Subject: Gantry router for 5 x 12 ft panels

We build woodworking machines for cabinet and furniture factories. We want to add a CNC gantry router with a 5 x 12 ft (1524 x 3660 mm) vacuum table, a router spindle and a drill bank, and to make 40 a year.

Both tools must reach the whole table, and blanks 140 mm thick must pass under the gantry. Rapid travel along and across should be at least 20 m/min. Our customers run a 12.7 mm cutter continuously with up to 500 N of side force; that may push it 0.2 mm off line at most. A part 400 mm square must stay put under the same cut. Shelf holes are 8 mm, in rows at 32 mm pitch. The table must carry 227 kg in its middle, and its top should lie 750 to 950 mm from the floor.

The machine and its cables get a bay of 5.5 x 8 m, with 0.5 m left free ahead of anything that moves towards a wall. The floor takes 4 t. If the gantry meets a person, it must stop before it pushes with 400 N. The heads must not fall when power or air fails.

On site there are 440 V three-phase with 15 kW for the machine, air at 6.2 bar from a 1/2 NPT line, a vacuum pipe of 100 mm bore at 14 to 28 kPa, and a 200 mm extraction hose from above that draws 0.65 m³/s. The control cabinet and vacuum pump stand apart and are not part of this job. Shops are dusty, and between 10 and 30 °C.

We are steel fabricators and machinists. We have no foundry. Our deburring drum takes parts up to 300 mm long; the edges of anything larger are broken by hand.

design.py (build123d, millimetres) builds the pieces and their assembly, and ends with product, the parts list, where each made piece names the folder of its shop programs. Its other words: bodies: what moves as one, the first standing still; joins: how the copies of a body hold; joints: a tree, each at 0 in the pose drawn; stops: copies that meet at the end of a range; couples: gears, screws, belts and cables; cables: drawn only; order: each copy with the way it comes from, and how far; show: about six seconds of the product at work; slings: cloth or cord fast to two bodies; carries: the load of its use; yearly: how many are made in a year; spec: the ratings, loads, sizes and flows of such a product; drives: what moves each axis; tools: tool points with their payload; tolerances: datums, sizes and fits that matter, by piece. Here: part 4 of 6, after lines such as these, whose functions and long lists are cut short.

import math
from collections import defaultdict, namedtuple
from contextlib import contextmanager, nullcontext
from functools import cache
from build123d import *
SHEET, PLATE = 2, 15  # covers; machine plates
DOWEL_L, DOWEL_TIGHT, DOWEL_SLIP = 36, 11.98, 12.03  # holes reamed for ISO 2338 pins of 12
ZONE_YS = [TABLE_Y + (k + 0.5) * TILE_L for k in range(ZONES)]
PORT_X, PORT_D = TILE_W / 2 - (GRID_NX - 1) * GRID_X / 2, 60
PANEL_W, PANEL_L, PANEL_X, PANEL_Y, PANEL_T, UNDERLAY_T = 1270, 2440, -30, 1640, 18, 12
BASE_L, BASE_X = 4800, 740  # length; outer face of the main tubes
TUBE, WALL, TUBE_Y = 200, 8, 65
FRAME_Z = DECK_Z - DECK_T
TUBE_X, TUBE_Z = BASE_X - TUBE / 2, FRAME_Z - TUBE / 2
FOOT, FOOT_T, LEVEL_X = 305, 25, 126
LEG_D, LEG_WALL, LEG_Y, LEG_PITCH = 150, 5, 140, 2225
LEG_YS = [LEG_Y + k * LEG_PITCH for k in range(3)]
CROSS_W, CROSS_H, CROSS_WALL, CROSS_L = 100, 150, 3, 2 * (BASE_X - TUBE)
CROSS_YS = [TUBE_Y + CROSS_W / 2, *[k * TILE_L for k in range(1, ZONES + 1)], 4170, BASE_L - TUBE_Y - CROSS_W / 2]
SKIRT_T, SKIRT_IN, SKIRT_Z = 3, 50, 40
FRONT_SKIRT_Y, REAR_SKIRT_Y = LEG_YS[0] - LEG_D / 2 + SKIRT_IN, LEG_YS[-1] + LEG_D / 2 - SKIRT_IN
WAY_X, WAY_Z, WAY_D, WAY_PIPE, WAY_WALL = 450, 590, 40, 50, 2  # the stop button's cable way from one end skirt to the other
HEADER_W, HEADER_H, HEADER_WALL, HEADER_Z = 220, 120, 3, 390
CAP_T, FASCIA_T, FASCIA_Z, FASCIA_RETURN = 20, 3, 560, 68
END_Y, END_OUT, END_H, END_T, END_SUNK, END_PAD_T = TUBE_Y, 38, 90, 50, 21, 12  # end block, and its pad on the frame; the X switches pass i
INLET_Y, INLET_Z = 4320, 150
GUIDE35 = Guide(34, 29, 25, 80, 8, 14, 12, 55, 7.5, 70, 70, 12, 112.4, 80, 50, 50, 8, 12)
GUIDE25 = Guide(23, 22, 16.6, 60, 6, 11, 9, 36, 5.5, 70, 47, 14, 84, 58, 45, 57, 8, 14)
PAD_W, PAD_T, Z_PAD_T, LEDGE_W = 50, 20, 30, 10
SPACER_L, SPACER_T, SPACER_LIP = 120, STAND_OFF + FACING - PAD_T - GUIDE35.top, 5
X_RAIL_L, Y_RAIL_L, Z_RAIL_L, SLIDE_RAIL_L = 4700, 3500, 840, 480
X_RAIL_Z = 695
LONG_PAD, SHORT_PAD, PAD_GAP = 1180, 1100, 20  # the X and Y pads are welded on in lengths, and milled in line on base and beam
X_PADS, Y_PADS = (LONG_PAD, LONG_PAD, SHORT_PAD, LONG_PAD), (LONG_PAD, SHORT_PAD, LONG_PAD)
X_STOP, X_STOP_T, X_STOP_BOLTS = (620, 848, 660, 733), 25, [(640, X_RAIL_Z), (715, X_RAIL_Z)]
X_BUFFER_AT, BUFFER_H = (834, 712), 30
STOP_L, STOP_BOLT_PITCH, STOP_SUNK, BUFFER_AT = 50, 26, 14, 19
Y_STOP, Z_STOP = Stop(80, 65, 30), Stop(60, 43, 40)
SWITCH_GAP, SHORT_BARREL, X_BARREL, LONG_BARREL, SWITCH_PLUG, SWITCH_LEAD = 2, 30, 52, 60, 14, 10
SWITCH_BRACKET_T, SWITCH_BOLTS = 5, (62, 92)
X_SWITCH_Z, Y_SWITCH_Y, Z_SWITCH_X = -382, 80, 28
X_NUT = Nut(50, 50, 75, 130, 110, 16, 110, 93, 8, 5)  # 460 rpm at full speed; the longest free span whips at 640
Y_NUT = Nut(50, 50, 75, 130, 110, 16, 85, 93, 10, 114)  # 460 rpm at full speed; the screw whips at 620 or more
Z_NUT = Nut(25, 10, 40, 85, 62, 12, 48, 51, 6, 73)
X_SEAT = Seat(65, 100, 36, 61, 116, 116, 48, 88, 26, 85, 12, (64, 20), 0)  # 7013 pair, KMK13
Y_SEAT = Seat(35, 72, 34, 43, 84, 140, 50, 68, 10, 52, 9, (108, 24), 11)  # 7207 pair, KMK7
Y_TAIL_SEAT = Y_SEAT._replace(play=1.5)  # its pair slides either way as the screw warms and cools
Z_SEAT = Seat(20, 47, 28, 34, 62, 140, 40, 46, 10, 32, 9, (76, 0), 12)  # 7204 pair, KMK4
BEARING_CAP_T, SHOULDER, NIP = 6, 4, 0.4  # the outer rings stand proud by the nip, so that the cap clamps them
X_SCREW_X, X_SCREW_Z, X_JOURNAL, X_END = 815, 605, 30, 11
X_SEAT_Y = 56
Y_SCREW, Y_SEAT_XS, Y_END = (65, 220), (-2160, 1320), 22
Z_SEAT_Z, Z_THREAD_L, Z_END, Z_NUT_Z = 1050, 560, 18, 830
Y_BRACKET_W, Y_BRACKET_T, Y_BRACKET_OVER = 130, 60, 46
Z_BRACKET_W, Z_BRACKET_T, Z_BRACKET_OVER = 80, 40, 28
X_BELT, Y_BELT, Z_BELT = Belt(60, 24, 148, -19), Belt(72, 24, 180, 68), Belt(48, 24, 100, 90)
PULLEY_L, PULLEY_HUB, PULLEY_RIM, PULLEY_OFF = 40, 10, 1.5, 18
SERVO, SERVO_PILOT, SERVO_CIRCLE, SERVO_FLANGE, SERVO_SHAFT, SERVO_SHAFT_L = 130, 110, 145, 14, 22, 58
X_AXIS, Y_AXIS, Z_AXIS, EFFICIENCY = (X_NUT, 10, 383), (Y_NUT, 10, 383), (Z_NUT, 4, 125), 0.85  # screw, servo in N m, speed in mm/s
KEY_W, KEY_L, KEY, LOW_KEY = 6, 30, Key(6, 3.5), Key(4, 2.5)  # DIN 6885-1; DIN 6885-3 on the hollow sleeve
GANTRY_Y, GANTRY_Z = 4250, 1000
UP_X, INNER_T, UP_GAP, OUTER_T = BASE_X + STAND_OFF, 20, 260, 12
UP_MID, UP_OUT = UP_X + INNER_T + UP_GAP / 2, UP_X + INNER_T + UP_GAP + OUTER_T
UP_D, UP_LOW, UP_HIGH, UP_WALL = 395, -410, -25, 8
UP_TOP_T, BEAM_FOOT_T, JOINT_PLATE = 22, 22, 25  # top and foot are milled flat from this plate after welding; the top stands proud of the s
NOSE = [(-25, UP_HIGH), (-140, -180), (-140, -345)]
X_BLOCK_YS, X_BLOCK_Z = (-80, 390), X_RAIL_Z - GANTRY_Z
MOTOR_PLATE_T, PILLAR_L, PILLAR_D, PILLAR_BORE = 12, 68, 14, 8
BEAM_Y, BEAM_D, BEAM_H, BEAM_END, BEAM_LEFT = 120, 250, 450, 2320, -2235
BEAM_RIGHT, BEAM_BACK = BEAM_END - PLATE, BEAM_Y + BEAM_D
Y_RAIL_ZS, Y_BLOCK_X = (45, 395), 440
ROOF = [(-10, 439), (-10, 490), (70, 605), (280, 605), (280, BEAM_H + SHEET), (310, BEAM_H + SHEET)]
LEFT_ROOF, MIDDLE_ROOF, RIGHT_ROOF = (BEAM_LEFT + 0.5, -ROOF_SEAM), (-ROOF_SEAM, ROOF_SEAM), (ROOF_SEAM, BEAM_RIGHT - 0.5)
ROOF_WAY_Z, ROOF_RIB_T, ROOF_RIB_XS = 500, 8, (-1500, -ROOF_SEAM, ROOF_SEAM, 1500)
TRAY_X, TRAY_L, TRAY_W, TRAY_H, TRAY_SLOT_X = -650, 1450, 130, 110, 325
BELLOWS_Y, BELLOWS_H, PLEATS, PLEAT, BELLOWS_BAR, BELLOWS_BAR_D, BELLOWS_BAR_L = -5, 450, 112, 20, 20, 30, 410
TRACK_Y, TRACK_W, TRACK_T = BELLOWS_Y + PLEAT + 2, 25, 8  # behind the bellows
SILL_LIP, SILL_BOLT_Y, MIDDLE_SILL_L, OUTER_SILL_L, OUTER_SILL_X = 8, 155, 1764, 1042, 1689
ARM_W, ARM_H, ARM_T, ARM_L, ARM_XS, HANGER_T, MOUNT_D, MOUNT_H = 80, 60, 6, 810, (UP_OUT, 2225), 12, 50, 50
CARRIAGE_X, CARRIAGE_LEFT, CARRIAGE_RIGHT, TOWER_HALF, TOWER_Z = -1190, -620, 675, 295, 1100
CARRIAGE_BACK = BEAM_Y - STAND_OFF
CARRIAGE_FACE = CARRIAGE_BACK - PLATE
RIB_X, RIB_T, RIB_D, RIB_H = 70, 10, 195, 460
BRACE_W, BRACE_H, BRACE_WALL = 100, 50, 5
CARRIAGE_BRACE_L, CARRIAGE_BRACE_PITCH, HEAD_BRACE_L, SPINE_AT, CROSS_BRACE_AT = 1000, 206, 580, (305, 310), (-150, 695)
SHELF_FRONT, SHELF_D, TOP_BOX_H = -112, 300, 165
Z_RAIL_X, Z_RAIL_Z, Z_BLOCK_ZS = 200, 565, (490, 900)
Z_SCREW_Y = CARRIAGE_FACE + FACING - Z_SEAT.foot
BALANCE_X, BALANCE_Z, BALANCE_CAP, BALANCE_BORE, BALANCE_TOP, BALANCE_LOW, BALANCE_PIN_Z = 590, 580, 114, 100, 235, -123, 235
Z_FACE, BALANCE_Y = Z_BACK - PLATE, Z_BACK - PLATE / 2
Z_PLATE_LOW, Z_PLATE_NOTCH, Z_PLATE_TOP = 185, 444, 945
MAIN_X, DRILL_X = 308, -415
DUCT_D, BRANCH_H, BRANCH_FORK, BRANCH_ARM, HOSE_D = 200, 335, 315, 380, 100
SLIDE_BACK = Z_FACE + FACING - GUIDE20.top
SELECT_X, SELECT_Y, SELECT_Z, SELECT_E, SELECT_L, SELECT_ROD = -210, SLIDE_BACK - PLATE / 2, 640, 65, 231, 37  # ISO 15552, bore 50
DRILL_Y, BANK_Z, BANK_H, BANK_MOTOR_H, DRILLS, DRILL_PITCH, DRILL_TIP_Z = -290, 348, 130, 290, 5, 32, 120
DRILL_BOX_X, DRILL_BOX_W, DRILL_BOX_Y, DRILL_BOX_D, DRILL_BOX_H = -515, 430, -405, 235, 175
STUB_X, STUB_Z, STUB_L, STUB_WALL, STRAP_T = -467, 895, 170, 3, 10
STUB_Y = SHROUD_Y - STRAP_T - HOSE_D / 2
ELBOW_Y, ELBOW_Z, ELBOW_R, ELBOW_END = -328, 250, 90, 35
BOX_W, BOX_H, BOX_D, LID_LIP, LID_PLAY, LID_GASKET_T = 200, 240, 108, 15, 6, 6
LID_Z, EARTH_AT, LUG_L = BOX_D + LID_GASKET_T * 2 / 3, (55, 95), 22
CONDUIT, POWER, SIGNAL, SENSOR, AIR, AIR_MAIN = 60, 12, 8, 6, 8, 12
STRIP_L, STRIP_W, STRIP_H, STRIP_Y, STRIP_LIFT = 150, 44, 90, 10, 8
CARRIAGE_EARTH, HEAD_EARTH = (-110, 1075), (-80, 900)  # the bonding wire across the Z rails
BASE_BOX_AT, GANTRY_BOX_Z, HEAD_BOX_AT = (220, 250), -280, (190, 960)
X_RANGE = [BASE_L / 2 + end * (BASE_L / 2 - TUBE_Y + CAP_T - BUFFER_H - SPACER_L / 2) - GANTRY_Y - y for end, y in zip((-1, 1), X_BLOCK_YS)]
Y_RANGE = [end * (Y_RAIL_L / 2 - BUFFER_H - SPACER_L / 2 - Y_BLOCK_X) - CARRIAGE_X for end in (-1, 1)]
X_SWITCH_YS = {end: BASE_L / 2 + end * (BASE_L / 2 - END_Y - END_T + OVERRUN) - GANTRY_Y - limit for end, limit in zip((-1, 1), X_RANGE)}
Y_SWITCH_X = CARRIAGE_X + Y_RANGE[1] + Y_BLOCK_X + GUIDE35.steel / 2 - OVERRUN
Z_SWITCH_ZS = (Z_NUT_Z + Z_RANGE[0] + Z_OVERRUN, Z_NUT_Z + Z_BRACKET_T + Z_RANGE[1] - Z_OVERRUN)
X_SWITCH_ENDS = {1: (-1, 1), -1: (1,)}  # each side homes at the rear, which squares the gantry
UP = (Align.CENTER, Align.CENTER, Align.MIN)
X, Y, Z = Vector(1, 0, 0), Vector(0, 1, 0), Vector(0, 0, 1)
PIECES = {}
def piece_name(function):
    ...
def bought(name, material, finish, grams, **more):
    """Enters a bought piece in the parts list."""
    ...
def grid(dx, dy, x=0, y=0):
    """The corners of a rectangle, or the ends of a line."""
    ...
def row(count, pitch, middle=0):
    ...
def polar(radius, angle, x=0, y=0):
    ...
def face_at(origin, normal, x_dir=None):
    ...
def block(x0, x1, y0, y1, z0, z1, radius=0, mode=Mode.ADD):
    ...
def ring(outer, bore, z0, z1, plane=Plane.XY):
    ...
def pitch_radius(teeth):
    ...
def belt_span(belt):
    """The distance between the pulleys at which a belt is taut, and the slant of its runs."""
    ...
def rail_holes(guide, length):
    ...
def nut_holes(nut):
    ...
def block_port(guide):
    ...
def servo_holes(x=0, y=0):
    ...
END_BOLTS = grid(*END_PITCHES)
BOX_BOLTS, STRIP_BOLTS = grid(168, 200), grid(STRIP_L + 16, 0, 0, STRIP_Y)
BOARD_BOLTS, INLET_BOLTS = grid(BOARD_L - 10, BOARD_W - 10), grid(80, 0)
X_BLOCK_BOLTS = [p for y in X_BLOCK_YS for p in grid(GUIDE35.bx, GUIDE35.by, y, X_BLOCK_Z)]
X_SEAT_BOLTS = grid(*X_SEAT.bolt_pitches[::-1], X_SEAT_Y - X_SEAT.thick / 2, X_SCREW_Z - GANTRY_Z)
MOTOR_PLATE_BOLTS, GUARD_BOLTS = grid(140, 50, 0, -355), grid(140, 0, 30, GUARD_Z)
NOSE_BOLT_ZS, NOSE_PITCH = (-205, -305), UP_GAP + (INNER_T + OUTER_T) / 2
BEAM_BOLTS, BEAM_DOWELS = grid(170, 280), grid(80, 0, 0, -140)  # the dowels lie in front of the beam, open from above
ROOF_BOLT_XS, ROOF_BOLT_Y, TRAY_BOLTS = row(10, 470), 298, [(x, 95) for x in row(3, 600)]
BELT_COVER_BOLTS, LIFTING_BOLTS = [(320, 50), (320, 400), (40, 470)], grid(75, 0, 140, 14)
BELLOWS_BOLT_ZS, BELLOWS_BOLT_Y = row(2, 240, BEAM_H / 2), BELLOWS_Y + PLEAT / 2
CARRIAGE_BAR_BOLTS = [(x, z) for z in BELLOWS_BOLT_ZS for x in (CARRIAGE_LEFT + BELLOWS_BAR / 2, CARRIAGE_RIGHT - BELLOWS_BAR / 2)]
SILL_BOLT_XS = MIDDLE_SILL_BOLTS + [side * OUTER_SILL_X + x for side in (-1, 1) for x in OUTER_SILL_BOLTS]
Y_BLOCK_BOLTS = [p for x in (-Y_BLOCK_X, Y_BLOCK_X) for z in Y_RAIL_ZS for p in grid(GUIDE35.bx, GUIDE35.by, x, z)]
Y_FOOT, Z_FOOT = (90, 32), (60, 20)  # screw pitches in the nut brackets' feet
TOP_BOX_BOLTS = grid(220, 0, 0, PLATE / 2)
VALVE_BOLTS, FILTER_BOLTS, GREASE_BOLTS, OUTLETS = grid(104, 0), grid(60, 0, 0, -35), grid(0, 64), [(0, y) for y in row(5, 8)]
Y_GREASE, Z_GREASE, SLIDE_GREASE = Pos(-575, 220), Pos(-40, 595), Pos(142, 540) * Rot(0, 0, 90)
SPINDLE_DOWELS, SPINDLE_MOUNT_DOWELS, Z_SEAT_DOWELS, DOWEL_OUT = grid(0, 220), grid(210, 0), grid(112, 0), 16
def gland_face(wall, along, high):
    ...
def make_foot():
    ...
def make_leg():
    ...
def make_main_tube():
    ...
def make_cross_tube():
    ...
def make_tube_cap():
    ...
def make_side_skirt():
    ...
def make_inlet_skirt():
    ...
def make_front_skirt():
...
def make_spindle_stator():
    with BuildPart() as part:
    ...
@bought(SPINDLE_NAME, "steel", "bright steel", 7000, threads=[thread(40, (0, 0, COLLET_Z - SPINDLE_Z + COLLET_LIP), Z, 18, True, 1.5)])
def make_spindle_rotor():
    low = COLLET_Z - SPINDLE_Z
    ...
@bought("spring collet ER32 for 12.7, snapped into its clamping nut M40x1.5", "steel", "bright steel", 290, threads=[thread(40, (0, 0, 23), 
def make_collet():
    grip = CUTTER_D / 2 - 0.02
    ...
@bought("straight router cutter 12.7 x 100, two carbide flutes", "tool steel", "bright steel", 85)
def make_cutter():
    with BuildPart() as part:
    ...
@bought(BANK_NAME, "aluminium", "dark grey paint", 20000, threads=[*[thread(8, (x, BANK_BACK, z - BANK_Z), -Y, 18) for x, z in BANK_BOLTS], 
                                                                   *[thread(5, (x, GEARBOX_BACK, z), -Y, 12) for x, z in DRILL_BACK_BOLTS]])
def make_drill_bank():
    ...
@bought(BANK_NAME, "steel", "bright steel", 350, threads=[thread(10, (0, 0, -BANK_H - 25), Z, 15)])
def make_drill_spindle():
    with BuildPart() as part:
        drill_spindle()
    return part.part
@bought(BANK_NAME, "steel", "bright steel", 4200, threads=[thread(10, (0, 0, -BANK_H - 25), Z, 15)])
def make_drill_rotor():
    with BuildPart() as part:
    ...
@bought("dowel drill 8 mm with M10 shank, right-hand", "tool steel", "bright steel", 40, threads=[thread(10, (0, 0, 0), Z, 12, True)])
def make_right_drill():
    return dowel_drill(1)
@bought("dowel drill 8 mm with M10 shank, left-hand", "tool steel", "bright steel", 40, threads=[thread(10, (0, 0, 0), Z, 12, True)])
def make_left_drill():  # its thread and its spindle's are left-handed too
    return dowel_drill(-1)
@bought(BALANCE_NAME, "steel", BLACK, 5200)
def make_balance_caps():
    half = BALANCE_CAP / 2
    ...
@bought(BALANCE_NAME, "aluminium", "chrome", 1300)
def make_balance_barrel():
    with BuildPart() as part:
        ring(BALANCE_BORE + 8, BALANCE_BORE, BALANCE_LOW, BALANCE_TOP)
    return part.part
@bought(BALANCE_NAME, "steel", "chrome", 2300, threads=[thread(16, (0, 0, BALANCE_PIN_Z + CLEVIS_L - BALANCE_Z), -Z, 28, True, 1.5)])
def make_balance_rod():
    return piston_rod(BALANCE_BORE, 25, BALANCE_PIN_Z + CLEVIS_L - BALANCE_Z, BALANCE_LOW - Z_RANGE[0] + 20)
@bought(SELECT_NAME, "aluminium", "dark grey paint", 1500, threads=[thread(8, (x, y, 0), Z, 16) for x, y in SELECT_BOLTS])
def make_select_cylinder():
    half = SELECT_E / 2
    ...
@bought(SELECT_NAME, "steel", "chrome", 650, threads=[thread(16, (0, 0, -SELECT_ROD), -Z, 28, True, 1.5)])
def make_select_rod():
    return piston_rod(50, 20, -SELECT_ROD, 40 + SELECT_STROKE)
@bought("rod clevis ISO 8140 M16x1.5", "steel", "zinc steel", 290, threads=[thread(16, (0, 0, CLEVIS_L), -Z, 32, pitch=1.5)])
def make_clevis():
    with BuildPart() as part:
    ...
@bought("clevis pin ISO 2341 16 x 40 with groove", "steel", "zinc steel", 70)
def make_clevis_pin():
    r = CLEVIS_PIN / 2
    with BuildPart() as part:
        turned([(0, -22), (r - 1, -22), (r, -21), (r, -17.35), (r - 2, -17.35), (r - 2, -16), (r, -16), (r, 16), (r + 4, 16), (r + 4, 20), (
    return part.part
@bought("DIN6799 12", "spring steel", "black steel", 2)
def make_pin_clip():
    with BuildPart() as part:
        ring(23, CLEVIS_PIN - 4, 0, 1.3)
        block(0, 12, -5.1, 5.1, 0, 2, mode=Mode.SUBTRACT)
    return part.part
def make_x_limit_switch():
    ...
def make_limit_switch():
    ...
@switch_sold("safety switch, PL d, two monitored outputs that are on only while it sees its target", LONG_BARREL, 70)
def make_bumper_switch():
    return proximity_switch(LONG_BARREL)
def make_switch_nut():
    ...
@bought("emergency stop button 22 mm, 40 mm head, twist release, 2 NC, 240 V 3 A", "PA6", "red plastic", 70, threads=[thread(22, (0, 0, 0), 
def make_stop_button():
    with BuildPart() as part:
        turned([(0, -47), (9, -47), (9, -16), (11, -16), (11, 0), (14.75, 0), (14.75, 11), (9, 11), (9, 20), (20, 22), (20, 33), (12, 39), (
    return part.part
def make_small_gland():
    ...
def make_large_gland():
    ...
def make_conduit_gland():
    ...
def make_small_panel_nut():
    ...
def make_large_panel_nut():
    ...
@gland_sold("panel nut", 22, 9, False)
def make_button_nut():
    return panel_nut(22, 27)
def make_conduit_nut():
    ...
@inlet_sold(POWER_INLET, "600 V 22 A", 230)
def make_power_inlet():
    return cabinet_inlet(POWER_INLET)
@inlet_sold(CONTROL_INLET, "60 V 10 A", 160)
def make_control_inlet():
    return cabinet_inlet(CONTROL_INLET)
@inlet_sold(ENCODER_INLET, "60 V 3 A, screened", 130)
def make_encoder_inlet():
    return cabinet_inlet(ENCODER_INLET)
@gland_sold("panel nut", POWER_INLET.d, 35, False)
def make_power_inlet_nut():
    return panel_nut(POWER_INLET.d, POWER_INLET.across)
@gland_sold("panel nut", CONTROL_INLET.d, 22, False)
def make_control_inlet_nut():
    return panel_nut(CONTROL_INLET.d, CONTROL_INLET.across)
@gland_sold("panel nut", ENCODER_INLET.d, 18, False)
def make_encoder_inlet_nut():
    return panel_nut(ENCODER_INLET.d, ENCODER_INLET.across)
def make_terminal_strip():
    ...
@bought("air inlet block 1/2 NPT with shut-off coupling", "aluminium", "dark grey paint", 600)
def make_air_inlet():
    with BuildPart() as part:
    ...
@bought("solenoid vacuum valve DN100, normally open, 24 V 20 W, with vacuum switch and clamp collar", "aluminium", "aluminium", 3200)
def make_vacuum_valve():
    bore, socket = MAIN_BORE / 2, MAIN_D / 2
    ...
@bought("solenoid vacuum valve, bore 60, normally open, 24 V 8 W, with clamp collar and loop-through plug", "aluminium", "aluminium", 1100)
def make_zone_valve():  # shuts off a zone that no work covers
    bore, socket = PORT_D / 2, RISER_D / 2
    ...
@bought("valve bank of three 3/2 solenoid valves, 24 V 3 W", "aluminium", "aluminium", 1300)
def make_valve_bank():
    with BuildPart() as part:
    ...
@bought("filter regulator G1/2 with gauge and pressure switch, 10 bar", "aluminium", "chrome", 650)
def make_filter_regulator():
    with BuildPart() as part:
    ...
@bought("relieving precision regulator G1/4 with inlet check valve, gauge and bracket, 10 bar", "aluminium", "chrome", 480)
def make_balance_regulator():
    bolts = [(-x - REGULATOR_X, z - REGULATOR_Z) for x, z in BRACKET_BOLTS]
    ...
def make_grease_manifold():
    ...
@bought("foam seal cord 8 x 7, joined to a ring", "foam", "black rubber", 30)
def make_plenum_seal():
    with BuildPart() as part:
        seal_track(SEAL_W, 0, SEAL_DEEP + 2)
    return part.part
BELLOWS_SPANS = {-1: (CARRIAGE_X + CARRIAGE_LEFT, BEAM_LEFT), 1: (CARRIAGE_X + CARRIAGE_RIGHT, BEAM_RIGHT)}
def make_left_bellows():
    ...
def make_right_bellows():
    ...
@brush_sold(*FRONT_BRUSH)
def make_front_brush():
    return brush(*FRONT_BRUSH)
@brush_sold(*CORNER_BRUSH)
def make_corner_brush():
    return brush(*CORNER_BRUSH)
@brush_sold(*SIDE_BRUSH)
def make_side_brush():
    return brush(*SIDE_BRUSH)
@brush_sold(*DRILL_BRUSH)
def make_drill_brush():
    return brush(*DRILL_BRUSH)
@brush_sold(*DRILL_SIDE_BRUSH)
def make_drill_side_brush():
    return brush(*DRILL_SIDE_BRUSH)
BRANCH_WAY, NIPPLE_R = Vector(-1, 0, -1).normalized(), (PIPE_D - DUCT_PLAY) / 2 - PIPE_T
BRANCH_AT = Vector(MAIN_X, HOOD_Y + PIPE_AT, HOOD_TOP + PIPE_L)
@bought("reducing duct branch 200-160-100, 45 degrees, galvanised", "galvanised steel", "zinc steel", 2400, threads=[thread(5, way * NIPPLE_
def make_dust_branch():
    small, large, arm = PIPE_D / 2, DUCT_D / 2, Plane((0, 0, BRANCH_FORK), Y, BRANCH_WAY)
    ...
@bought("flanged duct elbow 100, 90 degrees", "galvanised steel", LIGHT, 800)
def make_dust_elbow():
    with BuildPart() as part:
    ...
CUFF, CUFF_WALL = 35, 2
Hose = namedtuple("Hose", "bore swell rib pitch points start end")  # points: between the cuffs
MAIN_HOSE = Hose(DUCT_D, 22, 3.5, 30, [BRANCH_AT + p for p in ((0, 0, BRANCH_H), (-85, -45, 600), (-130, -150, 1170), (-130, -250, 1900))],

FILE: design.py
UPPER_HOSE = Hose(HOSE_D, 2, 2.6, 24, [BRANCH_AT + Z * BRANCH_FORK + BRANCH_WAY * BRANCH_ARM, Vector(-90, -442, 1295), Vector(-270, -450, 1275), Vector(-420, -457, 1190), Vector(STUB_X, STUB_Y, STUB_Z + STUB_L)], BRANCH_WAY, -Z)
ELBOW_TOP = Vector(DRILL_BOX_X - DRILL_BOX_W / 2 - ELBOW_END - ELBOW_R, ELBOW_Y, ELBOW_Z + ELBOW_END + ELBOW_R)
LOWER_HOSE = Hose(HOSE_D, 2, 2.6, 24, [Vector(STUB_X, STUB_Y, STUB_Z), Vector(-530, -465, 770), Vector(-670, -440, 630), Vector(-805, -365, 490), ELBOW_TOP], -Z, -Z)


def ribbed_hose(hose, cuffs=2):
    """Lofted through its ribs, with plain cuffs; the origin is its first point."""
    with BuildLine():
        path = Spline(*[p - hose.points[0] for p in hose.points], tangents=(hose.start, hose.end))
    count = 2 * round(path.length / hose.pitch)
    stations = [(-hose.start * CUFF, hose.start), *[(path @ (k / count), path % (k / count)) for k in range(count + 1)], (path @ 1 + hose.end * CUFF, hose.end)][:count + 1 + cuffs]
    planes = [Plane(at, Y - way * way.dot(Y), way) for at, way in stations]
    ribs = [0, *[k % 2 * hose.rib + hose.swell * min(k, 10, (count - k) if hose.bore == HOSE_D else 10) / 10 for k in range(count + 1)], 0]
    outside, inside = [[Wire.make_circle(hose.bore / 2 + wall + rib, plane) for rib, plane in zip(ribs, planes)] for wall in (CUFF_WALL, 0)]
    skins = [Face.make_surface_from_curves(a.edge(), b.edge()) for rings in (outside, inside) for a, b in zip(rings, rings[1:])]
    with BuildPart() as part:
        add(Solid(Shell([*skins, *[Face(outside[k], [inside[k]]) for k in (0, -1)]])).fix())
    return part.part


@bought("ribbed dust hose 200, wire helix", "TPU", "#868686 plastic", 3600, flexible=True)
def make_main_hose():
    return ribbed_hose(MAIN_HOSE, 1)


@bought("ribbed dust hose 100, wire helix", "TPU", "#b2b2b0 plastic", 550, flexible=True)
def make_upper_hose():
    return ribbed_hose(UPPER_HOSE)


STRETCH_HOSE_NAME = "stretch dust hose 100, coated fabric on a wire helix, with cuffs"


@bought(STRETCH_HOSE_NAME, "fabric", "#303030 plastic", 600, flexible=True)
def make_lower_hose():
    return ribbed_hose(LOWER_HOSE, 1)


@bought(STRETCH_HOSE_NAME, "TPU", "#303030 plastic", 30)
def make_hose_cuff():
    with BuildPart() as part:
        ring(HOSE_D + 2 * CUFF_WALL, HOSE_D, -CUFF, 0)
    return part.part


def hose_clip(bore):
    r = bore / 2 + CUFF_WALL
    with BuildPart() as part:
        ring(2 * r + 2, 2 * r, -6, 6)
        block(-12, 12, -r - 10, -r - 0.3, -6, 6, 2)
    return part.part


@bought("worm-drive hose clip 100", "stainless steel", "bright steel", 40)
def make_hose_clip():
    return hose_clip(HOSE_D)


@bought("worm-drive hose clip 200", "stainless steel", "bright steel", 85)
def make_main_hose_clip():
    return hose_clip(DUCT_D)


@bought("fibreboard underlay 1270 x 2440 x 12", "MDF", "#bdb8ae paint", 24000, prop=True)
def make_underlay():
    with BuildPart() as part:
        Box(PANEL_W, PANEL_L, UNDERLAY_T, align=UP)
    return part.part


@bought("plywood panel 1250 x 2420 x 18", "plywood", "#c8c3b8 paint", 30000, prop=True)
def make_panel():
    with BuildPart() as part:
        Box(PANEL_W - 20, PANEL_L - 20, PANEL_T, align=UP)
    return part.part


# ---------------------------------------------------------------- where each copy sits, in the order of assembly

PLACES, BODIES, JOINS, ORDER, CABLES = defaultdict(list), defaultdict(list), [], [[]], []
JOINTS, COUPLES, STOPS, DRIVES, MANIFOLDS = [], [], [], [], {}
GANTRY = Pos(0, GANTRY_Y, GANTRY_Z)
CARRIAGE = GANTRY * Pos(CARRIAGE_X, 0, 0)
REAR, OVER = Pos(0, BASE_L, 0) * Rot(0, 0, 180), Rot(0, 180, 0)
SIDES = {1: "right", -1: "left"}
STANDARDS = {make_cap_screw: "ISO4762", make_button_screw: "ISO7380", make_flat_screw: "ISO10642", make_set_screw: "ISO4026"}


def frame(origin, z_dir, x_dir=None):
    return face_at(origin, z_dir, x_dir).location


def facing_front(y, x=0, z=0):
    return frame((x, y, z), -Y)


def facing_rear(y, x=0, z=0):
    return frame((x, y, z), Y, -X)


def facing_right(x, y=0, z=0):
    return frame((x, y, z), X)


def handed(side, thickness):
    """Turns a flat piece over for the left side."""
    return Pos() if side > 0 else Pos(0, 0, thickness) * OVER


def spot(at, *point):
    return (at * Pos(*point)).position


def heading(at, way=Z):
    return spot(at, way) - at.position


def listed(vector):
    return [round(v, 4) + 0 for v in vector]


def copy_of(name, body, at):
    PLACES[name].append(at)
    BODIES[body].append(f"{name}-{len(PLACES[name])}")
    return BODIES[body][-1]


def step(copies, way, travel=300):
    """One step of the order: straight in from one way, along a path of moves, or laid in place."""
    how = {"in_place": way} if isinstance(way, str) else {"path": [listed(move) for move in way]} if isinstance(way, list) else {"from": listed(way), "travel": travel} if way is not None else {}
    ORDER[-1].append({"put": list(copies), **how})


def fit(maker, body, at, way=None, travel=300, **joins):
    """Puts one copy in its place; joins name what it is welded to, rests on, and so on."""
    copy = copy_of(piece_name(maker), body, at)
    step([copy], way, travel)
    for how, others in joins.items():
        JOINS.extend([copy, other, how] for other in ([others] if isinstance(others, str) else others))
    return copy


def fit_unit(parts, way=None, travel=300):
    """Puts in the parts of one bought unit together."""
    copies = [copy_of(piece_name(maker), body, at) for maker, body, at in parts]
    step(copies, way, travel)
    return copies


@contextmanager
def built_aside(name, way, travel=300):
    ORDER.append([])
    yield
    steps = ORDER.pop()
    ORDER[-1].append({"group": name, "steps": steps})
    step([f"@{name}"], way, travel)


def screws(d, length, body, at, points=((0, 0),), z=0, kind=make_cap_screw, under=False):
    """Screws whose heads bear at height z of a frame, from above or from under it."""
    name = f"{piece_name(kind)} M{d}x{length}"
    PIECES[name] = {"bought": f"{STANDARDS[kind]} M{d}x{length}"}
    places = [at * Pos(x, y, z) * (OVER if under else Pos()) for x, y in points]
    step([copy_of(name, body, place) for place in places], heading(places[0]), length + 3)


def cover_screws(body, at, points=((0, 0),), z=0, under=False, length=10):
    screws(5, length, body, at, points, z, make_button_screw, under)


def clinch_nuts(sheet, body, at, points, maker=make_clinch_nut, t=SHEET):
    """Pressed in from behind a sheet; the frame lies on its outer face."""
    for x, y in points:
        fit(maker, body, at * Pos(x, y, -t) * OVER, -heading(at), 10, press=sheet)


def fit_grommet(sheet, body, at, maker=make_grommet):
    fit(maker, body, at, heading(at), 12, snap=sheet)


def hinge(name, on, at):
    JOINTS.append({"name": name, "type": "hinge", "on": on, "moves": name, "at": listed(at.position), "axis": listed(heading(at))})


def fit_pads(lengths, body, at, tube):
    """A row of rail pads, with room for the weld between them."""
    x = (PAD_GAP - sum(length + PAD_GAP for length in lengths)) / 2
    for length in lengths:
        fit(make_long_rail_pad if length == LONG_PAD else make_short_rail_pad, body, at * Pos(x + length / 2, 0), heading(at), weld=tube)
        x += length + PAD_GAP


def block_place(at, x, blocks, outward=False):
    """Turns a block so that its grease fitting looks at the other block on its rail, or away from it."""
    return at * Pos(x, 0, 0) * Rot(0, 0, 180 * ((x == max(blocks)) != outward))


def fit_rail(guide, maker, length, body, at, block_maker, runner, blocks, outward=False):
    """Screws a rail down and runs its blocks on from its +x end; gives their grease ports."""
    fit(maker, body, at, heading(at))
    screws(guide.screw, {8: 30, 6: 25, 5: 20}[guide.screw], body, at, rail_holes(guide, length), guide.h - guide.sink)
    places = {x: block_place(at, x, blocks, outward) for x in sorted(blocks)}
    for x, place in places.items():
        fit(block_maker, runner, place, [heading(at, X) * (length / 2 - x + guide.length / 2 + 3), heading(at) * 400])
    return [place * block_port(guide).location for place in places.values()]


def fit_dowels(owner, body, at, points=((0, 0),), out=DOWEL_OUT):
    """Pressed into a face until they stand out so far."""
    for x, y in points:
        fit(make_dowel, body, at * Pos(x, y, out - DOWEL_L), heading(at), DOWEL_L - out + 5, press=owner)


def fit_spacer(body, at, dowelled=True):
    with built_aside(f"spacer {len(PLACES['Block spacer']) + 1}", heading(at)) if dowelled else nullcontext():
        spacer = fit(make_block_spacer, body, at, heading(at))
        fit_dowels(spacer, body, at * Pos(0, 0, SPACER_T), [(0, 0)] * dowelled)
    return spacer


def fit_stop(maker, buffer_maker, stop, body, pad, length, end):
    """Closes a rail's end with a block and its buffer; gives the buffer."""
    face = pad * frame(X * end * length / 2, -X * end, -Y * end)
    with built_aside(f"{body} stop {len(PLACES[piece_name(maker)]) + 1}", heading(pad)):
        fit(maker, body, face * Pos(0, 0, -STOP_L))
        buffer = fit(buffer_maker, body, face * Pos(BUFFER_AT, stop.buffer), heading(face), 70)
    screws(10, stop.high, body, pad, grid(STOP_BOLT_PITCH, 0, end * (length + STOP_L) / 2), stop.high - STOP_SUNK)
    return buffer


def fit_switch(maker, barrel, body, at, reach):
    """Screwed in until its face lies so far beyond the face that its lock nut bears on; gives its plug."""
    fit(maker, body, at * Pos(0, 0, -reach), heading(at), reach + 5)
    fit(make_switch_nut, body, at, heading(at), 40)
    return at * Pos(0, 0, barrel - reach + SWITCH_LEAD)


def fit_bracket_switch(maker, barrel, at, reach):
    with built_aside(f"switch {len(PLACES['Switch bracket']) + 1}", heading(at), 100):
        fit(make_switch_bracket, "gantry", at)
        plug = fit_switch(maker, barrel, "gantry", at * Pos(0, 0, SWITCH_BRACKET_T), reach + SWITCH_BRACKET_T)
    screws(5, 12, "gantry", at, [(x, 0) for x in SWITCH_BOLTS], SWITCH_BRACKET_T)
    return plug


def fit_bearing(makers, seat, fixed, turning, at, travel):
    """Builds a bearing pair into its housing, slides that on, and adds the distance ring."""
    housing, outer, inner, cap, distance_ring = makers
    with built_aside(f"{turning} bearing {len(PLACES[piece_name(housing)]) + 1}", heading(at), travel):
        fit(housing, fixed, at)
        fit_unit([(maker, body, at * Pos(0, 0, seat.thick - seat.pair)) for maker, body in ((outer, fixed), (inner, turning))], heading(at), 60)
        fit(cap, fixed, at * Pos(0, 0, seat.thick + seat.play), heading(at), 30)
        screws(6, 16, fixed, at, grid(seat.cap_pitch, seat.cap_pitch), seat.thick + seat.play + BEARING_CAP_T)
    fit(distance_ring, turning, at * Pos(0, 0, seat.thick), heading(at), travel)


def pulley_places(belt, at):
    """Both pulleys, turned so that their grooves meet the belt's teeth; x of the frame points to the servo."""
    span, slant = belt_span(belt)
    normal = 90 - math.degrees(slant)
    return at * Rot(0, 0, normal), at * Pos(span, 0, 0) * Rot(0, 0, (normal + math.degrees(span * math.cos(slant) / pitch_radius(belt.small))) % (360 / belt.small) - 90)


def fit_pulley(maker, bore, body, at, travel=100, key=KEY):
    fit(make_key if key is KEY else make_low_key, body, at * Pos(bore / 2 - key.sunk, 0, PULLEY_L / 2), [heading(at, X) * 5, heading(at) * travel])
    copy = fit(maker, body, at, heading(at), travel)
    screws(5, 8, body, at * frame((0, bore / 2 + 8, PULLEY_HUB / 2), Y), kind=make_set_screw)
    return copy


def fit_servo(axis, name, body, makers, belt, at, plugs, plate_t, way, driven, large):
    """A servo with its pulley and belt, after the large pulley; gives its place."""
    stator, rotor, small, band = makers
    wheel = pulley_places(belt, at)[1]
    shaft = wheel * Pos(0, 0, -PULLEY_OFF)
    flange = frame(shaft.position, heading(at), plugs.cross(heading(at)))
    motor = fit_unit([(stator, body, flange), (rotor, name, shaft)], way)
    step([copy_of("Servo screw", body, flange * Pos(x, y, plate_t)) for x, y in servo_holes()], heading(at), 42)
    step([copy_of("Servo nut", body, flange * Pos(x, y, -SERVO_FLANGE) * OVER) for x, y in servo_holes()], [-heading(at) * 280, way[-1]])
    pinion = fit_pulley(small, SERVO_SHAFT, name, wheel)
    loop = fit(band, body, at * Pos(0, 0, (PULLEY_L + PULLEY_HUB) / 2), "wound")  # endless: slipped over the screw's end, and tightened by sliding the servo
    hinge(name, body, shaft)
    COUPLES.append({"follows": name, "drive": driven, "between": [pinion, large], "belt": loop})
    nut, torque, speed = axis
    newtons = round(torque * belt.large / belt.small * 2 * math.pi / nut.lead * 1000 * EFFICIENCY, -1)
    DRIVES.append({"joint": name[0], "by": motor, "rated": newtons, "peak": 2 * newtons, "speed": speed, "brake": stator is make_z_servo_stator})
    return flange


def ball_screw_couple(axis, name, on, at, turning, standing, degrees_a_mm):
    hinge(name, on, at)
    COUPLES.append({"follows": name, "drive": axis, "ratio": degrees_a_mm, "between": [turning, standing], "unit": True})


def fit_manifold(body, at):
    MANIFOLDS[body] = at
    fit(make_grease_manifold, body, at, heading(at))
    screws(6, 16, body, at, GREASE_BOLTS, 6)


def fit_earth(body, at):
    """A lug on bare metal, under a screw of its own; gives the place where its wire starts."""
    fit(make_earth_lug, body, at, heading(at))
    screws(6, 12, body, at, z=1, kind=make_button_screw)
    return at * Pos(0, -LUG_L, 3.6)


def fit_box(maker, body, at, glands, extras=None):
    """A junction box with its glands, terminal strip and lid."""
    kinds = {CONDUIT: (make_conduit_gland, make_conduit_nut), POWER: (make_large_gland, make_large_panel_nut)}
    with built_aside(piece_name(maker).lower(), heading(at), 400):
        box = fit(maker, body, at)
        for x, y in STRIP_BOLTS:
            fit(make_strip_standoff, body, at * Pos(x, y), -heading(at), 15, press=box)
        for wall, along, high, d in glands:
            fit_through_wall(*kinds.get(d, (make_small_gland, make_small_panel_nut)), body, at * gland_face(wall, along, high).location, SHEET, heading(at))
        if extras:
            extras(box)
        fit(make_terminal_strip, body, at * Pos(0, 0, STRIP_LIFT), heading(at))
        screws(5, 12, body, at, STRIP_BOLTS, STRIP_LIFT + 6, make_button_screw)
    step([copy_of("Lid post", body, at * Pos(x, y, SHEET) * Rot(0, 0, 90)) for x, y in BOX_BOLTS], heading(at), BOX_D + 15)
    fit_earth(body, at * Pos(*EARTH_AT, SHEET))  # its screw bonds box and frame
    with built_aside(f"{body} lid", heading(at)):
        lid = fit(make_box_lid, body, at * Pos(0, 0, LID_Z + SHEET) * OVER)
        fit(make_lid_gasket, body, at * Pos(0, 0, LID_Z - LID_GASKET_T), -heading(at), 50, glue=lid)
    screws(6, 10, body, at, BOX_BOLTS, LID_Z + SHEET, make_button_screw)


def fit_through_wall(maker, nut, body, at, wall, out):
    fit(maker, body, at, heading(at), 80)
    fit(nut, body, at * Pos(0, 0, -wall) * OVER, [-heading(at) * 12, out * 200])


# Screws without a self-locking nut, studs and clevises go in with medium threadlocker, which no join lists
# The base is welded in a fixture (MIG) and painted.
# Pads are welded on 8 to 10 mm too thick, which takes up bow and weld pull; all seats and ledges of a weldment are then milled in line, and stay bare
X_RAILS = {side: frame((side * BASE_X, BASE_L / 2, X_RAIL_Z), X * side, Y * side) for side in SIDES}
LEGS, SKIRTS, TUBES = {}, {}, {}
for side in SIDES:
    with built_aside(f"{SIDES[side]} side frame", X * side):
        TUBES[side] = fit(make_main_tube, "base", frame((side * TUBE_X, TUBE_Y, TUBE_Z), Y))
        fit_pads(X_PADS[::side], "base", X_RAILS[side], TUBES[side])
        for end, way in ((Pos(), 1), (REAR, -1)):
            fit(make_tube_cap, "base", end * facing_front(TUBE_Y, way * side * TUBE_X, TUBE_Z) * handed(way * side, CAP_T), -Y * way, weld=TUBES[side])
        for k, y in enumerate(LEG_YS):
            LEGS[side, k] = fit(make_leg, "base", frame((side * TUBE_X, y, FOOT_T), Z, -X * side), -Z, weld=TUBES[side])
            fit(make_foot, "base", frame((side * TUBE_X, y, 0), Z, X * side), -Z, weld=LEGS[side, k])
        for y in (END_Y + END_T / 2, BASE_L - END_Y - END_T / 2):
            fit(make_end_pad, "base", frame((side * BASE_X, y, X_SCREW_Z), X * side, Y * side), X * side, weld=TUBES[side])
        for k in (0, 1):
            at = facing_right(side * (BASE_X - SKIRT_IN - SKIRT_T / 2) - SKIRT_T / 2, LEG_YS[k] + LEG_PITCH / 2)
            SKIRTS[side, k] = fit(make_inlet_skirt if (side, k) == (1, 1) else make_side_skirt, "base", at, X * side, weld=[LEGS[side, k], LEGS[side, k + 1], TUBES[side]])
    if side == 1:
        CROSSES = [fit(make_cross_tube, "base", facing_right(-CROSS_L / 2, y, FRAME_Z - CROSS_H / 2), -X, weld=TUBES[1]) for y in CROSS_YS]
        TIES = [fit(make_front_skirt, "base", facing_front(FRONT_SKIRT_Y + SKIRT_T), -X, weld=LEGS[1, 0]),
                fit(make_cross_tube, "base", facing_right(-CROSS_L / 2, LEG_YS[1], HEADER_Z - (HEADER_H + CROSS_H) / 2), -X, weld=LEGS[1, 1]),
                fit(make_rear_skirt, "base", facing_front(REAR_SKIRT_Y), -X, weld=LEGS[1, 2])]
        fit(make_cable_pipe, "base", frame((WAY_X, FRONT_SKIRT_Y + SKIRT_T, WAY_Z), Y), -X, 1200, weld=TIES[::2])
        with built_aside("vacuum manifold", -X, 900):
            HEADER = fit(make_vacuum_header, "base", frame((0, FRONT_SKIRT_Y + SKIRT_T, HEADER_Z), Y), weld=TIES)
            RISERS = {p: fit(make_riser, "base", Pos(*p, HEADER_Z + HEADER_H / 2), Z, weld=HEADER) for y in ZONE_YS for p in grid(2 * PORT_X, 0, 0, y)}
        SPIGOT = fit(make_spigot, "base", facing_rear(REAR_SKIRT_Y, 0, HEADER_Z), Y, weld=TIES[2])
JOINS += [[cross, TUBES[-1], "weld"] for cross in CROSSES] + [[tie, LEGS[-1, k], "weld"] for k, tie in enumerate(TIES)]
fit_grommet(TIES[0], "base", facing_front(FRONT_SKIRT_Y, WAY_X, WAY_Z), make_skirt_grommet)
for x in (0, WAY_X):
    fit_grommet(TIES[2], "base", facing_rear(REAR_SKIRT_Y, x, WAY_Z), make_skirt_grommet)
BASE_BOX, INLET = facing_rear(REAR_SKIRT_Y, *BASE_BOX_AT), facing_right(BASE_X - SKIRT_IN, INLET_Y, INLET_Z)
clinch_nuts(TIES[2], "base", BASE_BOX, [*BOX_BOLTS, EARTH_AT], make_skirt_nut, SKIRT_T)
clinch_nuts(SKIRTS[1, 1], "base", INLET, INLET_BOLTS, make_skirt_nut, SKIRT_T)
step([copy_of("Levelling screw", "base", Pos(side * (TUBE_X + LEVEL_X), y, FOOT_T)) for side in SIDES for y in LEG_YS], Z, 30)


def fit_x_stop(side, end):
    """A plate across the tube's cap; gives its buffer."""
    face = (Pos() if end < 0 else REAR) * facing_front(TUBE_Y - CAP_T)
    buffer, *bolts = [(-end * side * x, z) for x, z in (X_BUFFER_AT, *X_STOP_BOLTS)]
    with built_aside(f"base stop {len(PLACES['Stop plate']) + 1}", Y * end):
        fit(make_stop_plate, "base", face * handed(-end * side, X_STOP_T))
        copy = fit(make_buffer, "base", face * Pos(*buffer) * OVER, -Y * end, 40)
    screws(12, 40, "base", face, bolts, X_STOP_T)
    return copy


def fit_end_block(side, end):
    """The nut stretches the standing screw, and the set screw keeps it from turning."""
    at = (Pos() if end < 0 else REAR) * frame((-end * side * X_SCREW_X, END_Y, X_SCREW_Z), Y, -X * end * side)
    fit(make_end_block, "base", at, -heading(at))
    screws(8, 90, "base", at * frame((END_OUT - END_SUNK, 0, END_T / 2), X), END_BOLTS)
    fit(make_tension_nut, "base", at * OVER, -heading(at))
    screws(8, 16, "base", at * frame((X_JOURNAL / 2 - 2 + 16, 0, END_T / 2), X), kind=make_set_screw)


# X rails, and the standing screws with their turning nuts. Blocks and nuts lie in the open, and are greased at their own nipples
X_DRIVES = {}
for side, hand in SIDES.items():
    at, nut = X_RAILS[side], f"X nut {hand}"
    blocks = [side * (GANTRY_Y + y - BASE_L / 2) for y in X_BLOCK_YS]
    fit_rail(GUIDE35, make_x_rail, X_RAIL_L, "base", at * Pos(0, 0, PAD_T), make_guide_block, "gantry", blocks, outward=True)
    for end, x, limit in zip((-1, 1), blocks, X_RANGE):
        buffer = fit_x_stop(side, end)
        STOPS.append({"joint": "X", "at": limit, "between": [fit_spacer("gantry", at * Pos(x, 0, PAD_T + GUIDE35.top)), buffer]})
    seat = frame((side * X_SCREW_X, GANTRY_Y + X_SEAT_Y, X_SCREW_Z), -Y, Z * side)
    across, down = polar(1, X_BELT.angle)
    drive = frame(spot(seat, 0, 0, X_SEAT.thick + X_SEAT.ring), -Y, Vector(side * across, 0, down))
    wheel = pulley_places(X_BELT, drive)[0]
    sleeve = wheel * Pos(0, 0, -X_SEAT.thick - X_SEAT.ring)
    with built_aside(f"{hand} X screw", X * side):
        screw, ball_nut_copy = fit_unit([(make_x_ball_screw, "base", frame((side * X_SCREW_X, BASE_L / 2, X_SCREW_Z), Y, X * side)), (make_x_ball_nut, nut, sleeve * Pos(0, 0, SLEEVE_FACE))])
        fit(make_nut_sleeve, nut, sleeve, -Y, BASE_L)
        screws(X_NUT.screw, 25, nut, sleeve, nut_holes(X_NUT), SLEEVE_FACE - X_NUT.thick, under=True)
        fit_bearing((make_x_bearing_housing, make_x_bearing_outer, make_x_bearing_inner, make_x_bearing_cap, make_x_distance_ring), X_SEAT, "gantry", nut, seat, BASE_L)
        X_DRIVES[side] = drive, fit_pulley(make_x_pulley, X_SEAT.bore, nut, wheel, BASE_L, LOW_KEY)
        fit(make_x_lock_nut, nut, wheel * Pos(0, 0, PULLEY_L), -Y, BASE_L)
    ball_screw_couple("X", nut, "gantry", seat, ball_nut_copy, screw, -360 / X_NUT.lead)
    fit_end_block(side, 1)

# The uprights
X_SERVOS, X_SWITCHES, BUMPER_SWITCHES, UPRIGHT_TOPS, BEAM_FEET = {}, {}, {}, {}, {}
for side, hand in SIDES.items():
    inner = GANTRY * facing_right(side * (UP_X + INNER_T / 2) - INNER_T / 2)
    top = GANTRY * Pos(side * UP_MID, UP_D / 2, -BEAM_FOOT_T - UP_TOP_T)
    with built_aside(f"{hand} upright", X * side):
        plate = fit(make_inner_plate if side > 0 else make_left_inner_plate, "gantry", inner)
        walls = [fit(make_front_wall, "gantry", GANTRY * facing_front(UP_WALL, side * UP_MID), X * side, weld=plate), fit(make_rear_wall, "gantry", GANTRY * facing_front(UP_D, side * UP_MID), X * side, weld=plate)]
        UPRIGHT_TOPS[side] = fit(make_upright_top, "gantry", top, X * side, weld=[plate, *walls])
        fit(make_outer_plate, "gantry", GANTRY * facing_right(side * (UP_OUT - OUTER_T / 2) - OUTER_T / 2), X * side, weld=[UPRIGHT_TOPS[side], *walls])
    screws(8, 90, "gantry", inner, X_BLOCK_BOLTS, INNER_T * (side > 0), under=side < 0)
    screws(8, 30, "gantry", inner, X_SEAT_BOLTS, INNER_T * (side > 0), under=side < 0)

# The beam
Y_RAILS = [GANTRY * facing_front(BEAM_Y, 0, z) for z in Y_RAIL_ZS]
DRIVE_PLATE, END_PLATE = GANTRY * facing_right(BEAM_LEFT - PLATE), GANTRY * facing_right(BEAM_RIGHT)
with built_aside("beam", Z):
    BEAM = fit(make_beam, "gantry", GANTRY * facing_right(BEAM_LEFT, BEAM_Y + BEAM_D / 2, BEAM_H / 2))
    for at in Y_RAILS:
        fit_pads(Y_PADS, "gantry", at, BEAM)
        for x in row(2, Y_RAIL_L + STOP_L):
            fit(make_y_stop_pad, "gantry", at * Pos(x, 0), -Y, weld=BEAM)
    for side in SIDES:
        BEAM_FEET[side] = fit(make_beam_foot, "gantry", GANTRY * Pos(side * UP_MID, UP_D / 2, -BEAM_FOOT_T), -Z, weld=BEAM)
        fit(make_housing_pad, "gantry", GANTRY * facing_front(BEAM_Y, Y_SEAT_XS[side > 0] + side * Y_SEAT.thick / 2, Y_SCREW[1]), -Y, weld=BEAM)
        fit(make_bumper_hanger, "gantry", GANTRY * facing_right(side * (ARM_XS[1] - HANGER_T / 2) - HANGER_T / 2), -Z, weld=BEAM)
    ends = [fit(make_drive_plate, "gantry", DRIVE_PLATE, -X, weld=BEAM), fit(make_end_plate, "gantry", END_PLATE, X, weld=BEAM)]
    ribs = [fit(make_roof_rib, "gantry", GANTRY * facing_right(x - ROOF_RIB_T / 2), Z, weld=BEAM) for x in ROOF_RIB_XS]
    fit(make_bellows_track, "gantry", GANTRY * facing_right(BEAM_LEFT, TRACK_Y + TRACK_W / 2, TRACK_T / 2), -Y, weld=[*ends, *BEAM_FEET.values()])
    fit(make_bellows_track, "gantry", GANTRY * frame((BEAM_LEFT, TRACK_Y + TRACK_T / 2, ROOF[0][1] + TRACK_W / 2), X, Z), -Y, weld=ends + ribs)
for side, hand in SIDES.items():
    screws(16, 40, "gantry", GANTRY * Pos(side * UP_MID, UP_D / 2, 0), BEAM_BOLTS, -BEAM_FOOT_T - UP_TOP_T, under=True)
    fit_dowels([BEAM_FEET[side], UPRIGHT_TOPS[side]], "gantry", GANTRY * Pos(side * UP_MID, UP_D / 2, 0), BEAM_DOWELS, DOWEL_L / 2 - BEAM_FOOT_T)
    face = GANTRY * facing_front(-MOTOR_PLATE_T, side * UP_MID)
    fit(make_motor_plate, "gantry", face * Pos(0, 0, -MOTOR_PLATE_T) * handed(side, MOTOR_PLATE_T), -Y)
    screws(8, 20, "gantry", face, MOTOR_PLATE_BOLTS)
    X_SERVOS[side] = fit_servo(X_AXIS, f"X rotor {hand}", "gantry", (make_servo_stator, make_servo_rotor, make_servo_pulley, make_x_belt), X_BELT, X_DRIVES[side][0], X * side,
                               MOTOR_PLATE_T, [Y * 80, X * side * 400], f"X nut {hand}", X_DRIVES[side][1])
    pillars = [(side * x, z) for x, z in GUARD_BOLTS]
    step([copy_of("Pillar", "gantry", face * Pos(x, z)) for x, z in pillars], -Y)
    fit(make_right_belt_guard if side > 0 else make_left_belt_guard, "gantry", frame(spot(face, 0, 0, PILLAR_L + SHEET), Y), -Y, BASE_L)
    screws(6, 80, "gantry", face, pillars, PILLAR_L + SHEET)
    fit_end_block(side, -1)  # a new belt goes on over this end of the screw
    for end in X_SWITCH_ENDS[side]:
        at = GANTRY * frame((side * (UP_X + INNER_T), X_SWITCH_YS[end], X_SWITCH_Z), X * side, Z)
        X_SWITCHES[side, end] = fit_bracket_switch(make_x_limit_switch, X_BARREL, at, UP_X + INNER_T - X_SCREW_X - END_OUT - SWITCH_GAP)
    nose = GANTRY * Pos(side * (UP_X + (INNER_T + NOSE_PITCH) / 2), 0, 0)
    fit(make_nose_cover, "gantry", nose, -Y)
    cover_screws("gantry", nose * facing_front(NOSE[-1][0]), [p for z in NOSE_BOLT_ZS for p in grid(NOSE_PITCH, 0, 0, z)], SHEET)

# Y rails, screw and servo
Y_SWITCHES = {}
Y_PORTS = [fit_rail(GUIDE35, make_y_rail, Y_RAIL_L, "gantry", at * Pos(0, 0, PAD_T), make_guide_block, "carriage", row(2, 2 * Y_BLOCK_X, CARRIAGE_X)) for at in Y_RAILS]
for end, limit in zip((-1, 1), Y_RANGE):
    spacers = [fit_spacer("carriage", at * Pos(CARRIAGE_X + end * Y_BLOCK_X, 0, PAD_T + GUIDE35.top), at is Y_RAILS[1]) for at in Y_RAILS]  # the upper rail is the datum
    _, buffer = [fit_stop(make_y_stop_block, make_y_buffer, Y_STOP, "gantry", at * Pos(0, 0, PAD_T), Y_RAIL_L, end) for at in Y_RAILS]
    at = GANTRY * frame((end * Y_SWITCH_X, Y_SWITCH_Y, BEAM_H), Z, Y)
    Y_SWITCHES[end] = fit_bracket_switch(make_limit_switch, SHORT_BARREL, at, BEAM_H - Y_RAIL_ZS[1] - GUIDE35.body / 2 - SWITCH_GAP)
    STOPS.append({"joint": "Y", "at": limit, "between": [spacers[1], buffer]})
Y_DRIVE = GANTRY * frame((Y_PULLEY_X, *Y_SCREW), -X, Vector(0, *polar(1, Y_BELT.angle)))
wheel, bracket = pulley_places(Y_BELT, Y_DRIVE)[0], CARRIAGE * frame((-Y_BRACKET_T / 2, *Y_SCREW), X, -Z)
Y_NUT_AT = bracket * Pos(0, 0, Y_BRACKET_T) * OVER
with built_aside("Y screw", [X * 80, -Y * 500]):
    screw, ball_nut_copy = fit_unit([(make_y_ball_screw, "Y screw", wheel), (make_y_ball_nut, "carriage", Y_NUT_AT)])
    fit(make_y_nut_bracket, "carriage", bracket, -X, 1300)
    screws(Y_NUT.screw, 30, "carriage", bracket, nut_holes(Y_NUT), Y_BRACKET_T + Y_NUT.thick)
    seats = [GANTRY * frame((x, *Y_SCREW), X * end, Z * end) for x, end in zip(Y_SEAT_XS, (-1, 1))]
    for seat, housing, sizes in zip(seats, (make_y_bearing_housing, make_y_tail_housing), (Y_SEAT, Y_TAIL_SEAT)):
        fit_bearing((housing, make_y_bearing_outer, make_y_bearing_inner, make_y_bearing_cap, make_y_distance_ring), sizes, "gantry", "Y screw", seat, 200)
        fit(make_y_lock_nut, "Y screw", seat * Pos(0, 0, Y_SEAT.thick + Y_SEAT.ring), heading(seat), 200)
for seat in seats:
    screws(8, 85, "gantry", seat * frame((0, Y_SEAT.cap / 2 - Y_SEAT.sunk, Y_SEAT.thick / 2), Y), grid(*Y_SEAT.bolt_pitches))
ball_screw_couple("Y", "Y screw", "gantry", seats[0], screw, ball_nut_copy, 360 / Y_NUT.lead)
Y_SERVO_AT = fit_servo(Y_AXIS, "Y rotor", "gantry", (make_servo_stator, make_servo_rotor, make_servo_pulley, make_y_belt), Y_BELT, Y_DRIVE, Y, PLATE, [X * 80, Z * 300], "Y screw", fit_pulley(make_y_pulley, Y_END, "Y screw", wheel))

for maker, x in ((make_outer_sill, -OUTER_SILL_X), (make_middle_sill, 0), (make_outer_sill, OUTER_SILL_X)):
    fit(maker, "gantry", GANTRY * Pos(x, 0, 0), -Y)
cover_screws("gantry", GANTRY, [(x, SILL_BOLT_Y) for x in SILL_BOLT_XS], -SHEET, True)
for side, maker, at in ((-1, make_left_bellows, DRIVE_PLATE), (1, make_right_bellows, END_PLATE)):
    (near, far), middle = BELLOWS_SPANS[side], BEAM_H / 2
    with built_aside(f"{SIDES[side]} bellows", -Y):
        cloth = fit(maker, "gantry", GANTRY * Pos(near, 0, 0))
        fit(make_bellows_bar, "gantry", GANTRY * frame((far, BELLOWS_BOLT_Y, middle), X * side), X * side, glue=cloth)
        fit(make_bellows_bar, "carriage", GANTRY * facing_front(CARRIAGE_BACK, near - side * BELLOWS_BAR / 2, middle), -X * side, glue=cloth)
    screws(5, 25, "gantry", at, [(BELLOWS_BOLT_Y, z) for z in BELLOWS_BOLT_ZS], PLATE * (side > 0), make_button_screw, side < 0)
for maker, span in ((make_right_roof, RIGHT_ROOF), (make_middle_roof, MIDDLE_ROOF), (make_left_roof, LEFT_ROOF)):
    fit(maker, "gantry", GANTRY * Pos(sum(span) / 2, 0, 0), Z)
cover_screws("gantry", GANTRY, [(x, ROOF_BOLT_Y) for x in ROOF_BOLT_XS], BEAM_H + SHEET)
for side in SIDES:
    fit_grommet(f"{SIDES[side].capitalize()} roof-1", "gantry", GANTRY * facing_rear(ROOF[3][0], side * Y_SWITCH_X, ROOF_WAY_Z))
step([copy_of("Pillar", "gantry", DRIVE_PLATE * Pos(y, z, -PILLAR_L)) for y, z in BELT_COVER_BOLTS], -X)
fit(make_belt_cover, "gantry", DRIVE_PLATE * Pos(0, 0, -PILLAR_L - SHEET), -X)
screws(6, 80, "gantry", DRIVE_PLATE, BELT_COVER_BOLTS, -PILLAR_L - SHEET, under=True)
screws(10, 16, "gantry", END_PLATE, LIFTING_BOLTS, PLATE)  # they plug the holes for the lifting bracket
for x in row(2, TRAY_L, TRAY_X):
    fit(make_cable_tray, "gantry", GANTRY * Pos(x, BEAM_BACK, 0), Y)
    cover_screws("gantry", GANTRY * facing_front(BEAM_BACK + SHEET, x), TRAY_BOLTS, under=True)

# The carriage with the Z drive
CARRIAGE_FRONT, SHELF = CARRIAGE * facing_front(CARRIAGE_FACE), CARRIAGE * Pos(0, 0, TOWER_Z)
BALANCE = CARRIAGE * Pos(BALANCE_X, BALANCE_Y, BALANCE_Z)
Z_RAILS = [CARRIAGE * frame((x, CARRIAGE_FACE, Z_RAIL_Z), -Y, -Z) for x in (-Z_RAIL_X, Z_RAIL_X)]
with built_aside("carriage", -Y, 600):
    plate = fit(make_carriage_plate, "carriage", CARRIAGE_FRONT * Pos(0, 0, -PLATE))
    for at in Z_RAILS:
        fit(make_z_rail_pad, "carriage", at, -Y, weld=plate)
    for z in row(2, CARRIAGE_BRACE_PITCH, Y_SCREW[1]):
        fit(make_carriage_brace, "carriage", CARRIAGE * facing_right(-CARRIAGE_BRACE_L / 2, CARRIAGE_BACK + BRACE_W / 2, z), Y, weld=plate)
    ribs = [fit(make_tower_rib, "carriage", CARRIAGE * facing_right(x, CARRIAGE_BACK, TOWER_Z), Y, weld=plate) for x in (-RIB_X - RIB_T, RIB_X)]
    fit(make_tower_shelf, "carriage", SHELF, Z, weld=[plate, *ribs])
    fit(make_balance_shelf, "carriage", BALANCE * Pos(0, 0, -PLATE), -Y, weld=plate)
    fit_dowels(plate, "carriage", CARRIAGE_FRONT * Pos(0, Z_SEAT_Z + Z_SEAT.thick / 2), Z_SEAT_DOWELS, DOWEL_L - PLATE)
    Z_PORTS = [fit_rail(GUIDE25, make_z_rail, Z_RAIL_L, "carriage", at * Pos(0, 0, Z_PAD_T), make_z_block, "head", [Z_RAIL_Z - z for z in Z_BLOCK_ZS]) for at in Z_RAILS]
    Z_BUFFERS = [fit_stop(make_z_stop_block, make_buffer, Z_STOP, "carriage", Z_RAILS[0] * Pos(0, 0, Z_PAD_T), Z_RAIL_L, end) for end in (1, -1)]
    Z_SWITCHES = [fit_switch(make_limit_switch, SHORT_BARREL, "carriage", CARRIAGE * facing_rear(CARRIAGE_BACK, Z_SWITCH_X, z), CARRIAGE_BACK - Z_SCREW_Y - Z_BRACKET_OVER - SWITCH_GAP) for z in Z_SWITCH_ZS]
screws(8, 85, "carriage", CARRIAGE_FRONT, Y_BLOCK_BOLTS)
screws(10, 30, "carriage", CARRIAGE_FRONT, grid(*Y_FOOT[::-1], 0, Y_SCREW[1]))
screws(5, 25, "carriage", CARRIAGE_FRONT, CARRIAGE_BAR_BOLTS, kind=make_button_screw)
fit_manifold("carriage", CARRIAGE_FRONT * Y_GREASE)
CARRIAGE_LUG = fit_earth("carriage", CARRIAGE_FRONT * Pos(*CARRIAGE_EARTH))
Z_DRIVE = CARRIAGE * frame((0, Z_SCREW_Y, Z_PULLEY_Z), Z, Y)
wheel, bracket = pulley_places(Z_BELT, Z_DRIVE)[0], CARRIAGE * frame((0, Z_SCREW_Y, Z_NUT_Z + Z_BRACKET_T), -Z, -X)
seat = CARRIAGE * frame((0, Z_SCREW_Y, Z_SEAT_Z), Z, -X)
Z_NUT_AT = bracket * Pos(0, 0, Z_BRACKET_T) * OVER
with built_aside("Z screw", -Y):
    screw, ball_nut_copy = fit_unit([(make_z_ball_screw, "Z screw", wheel), (make_z_ball_nut, "head", Z_NUT_AT)])
    fit(make_z_nut_bracket, "head", bracket, Z, 400)
    screws(Z_NUT.screw, 25, "head", bracket, nut_holes(Z_NUT), Z_BRACKET_T + Z_NUT.thick)
    fit_bearing((make_z_bearing_housing, make_z_bearing_outer, make_z_bearing_inner, make_z_bearing_cap, make_z_distance_ring), Z_SEAT, "carriage", "Z screw", seat, 200)
    fit(make_z_lock_nut, "Z screw", seat * Pos(0, 0, Z_SEAT.thick + Z_SEAT.ring), Z, 200)
screws(8, 65, "carriage", seat * frame((0, Z_SEAT.cap / 2 - Z_SEAT.sunk, Z_SEAT.thick / 2), Y), grid(*Z_SEAT.bolt_pitches))
ball_screw_couple("Z", "Z screw", "carriage", seat, screw, ball_nut_copy, -360 / Z_NUT.lead)
Z_SERVO_AT = fit_servo(Z_AXIS, "Z rotor", "carriage", (make_z_servo_stator, make_z_servo_rotor, make_servo_pulley, make_z_belt), Z_BELT, Z_DRIVE, Y, PLATE, [-Z * 80, Y * 500], "Z screw", fit_pulley(make_z_pulley, Z_END, "Z screw", wheel))
top_box = SHELF * Pos(0, SHELF_FRONT + SHELF_D / 2, 0)
fit(make_top_box, "carriage", top_box * Pos(0, 0, TOP_BOX_H) * OVER, Z)
for side in SIDES:
    cover_screws("carriage", top_box * frame(X * side * (TOWER_HALF + SHEET), X * side, Y * side), TOP_BOX_BOLTS)

# The Z plate and the drill slide
Z_FRONT, SLIDE = CARRIAGE * facing_front(Z_FACE), CARRIAGE * facing_front(SLIDE_BACK, DRILL_X)
SELECT, BANK = CARRIAGE * Pos(SELECT_X, SELECT_Y, SELECT_Z), CARRIAGE * Pos(DRILL_X, DRILL_Y, BANK_Z)
lug = CARRIAGE * Pos(DRILL_X, SELECT_Y, Z_PLATE_LOW + 5)
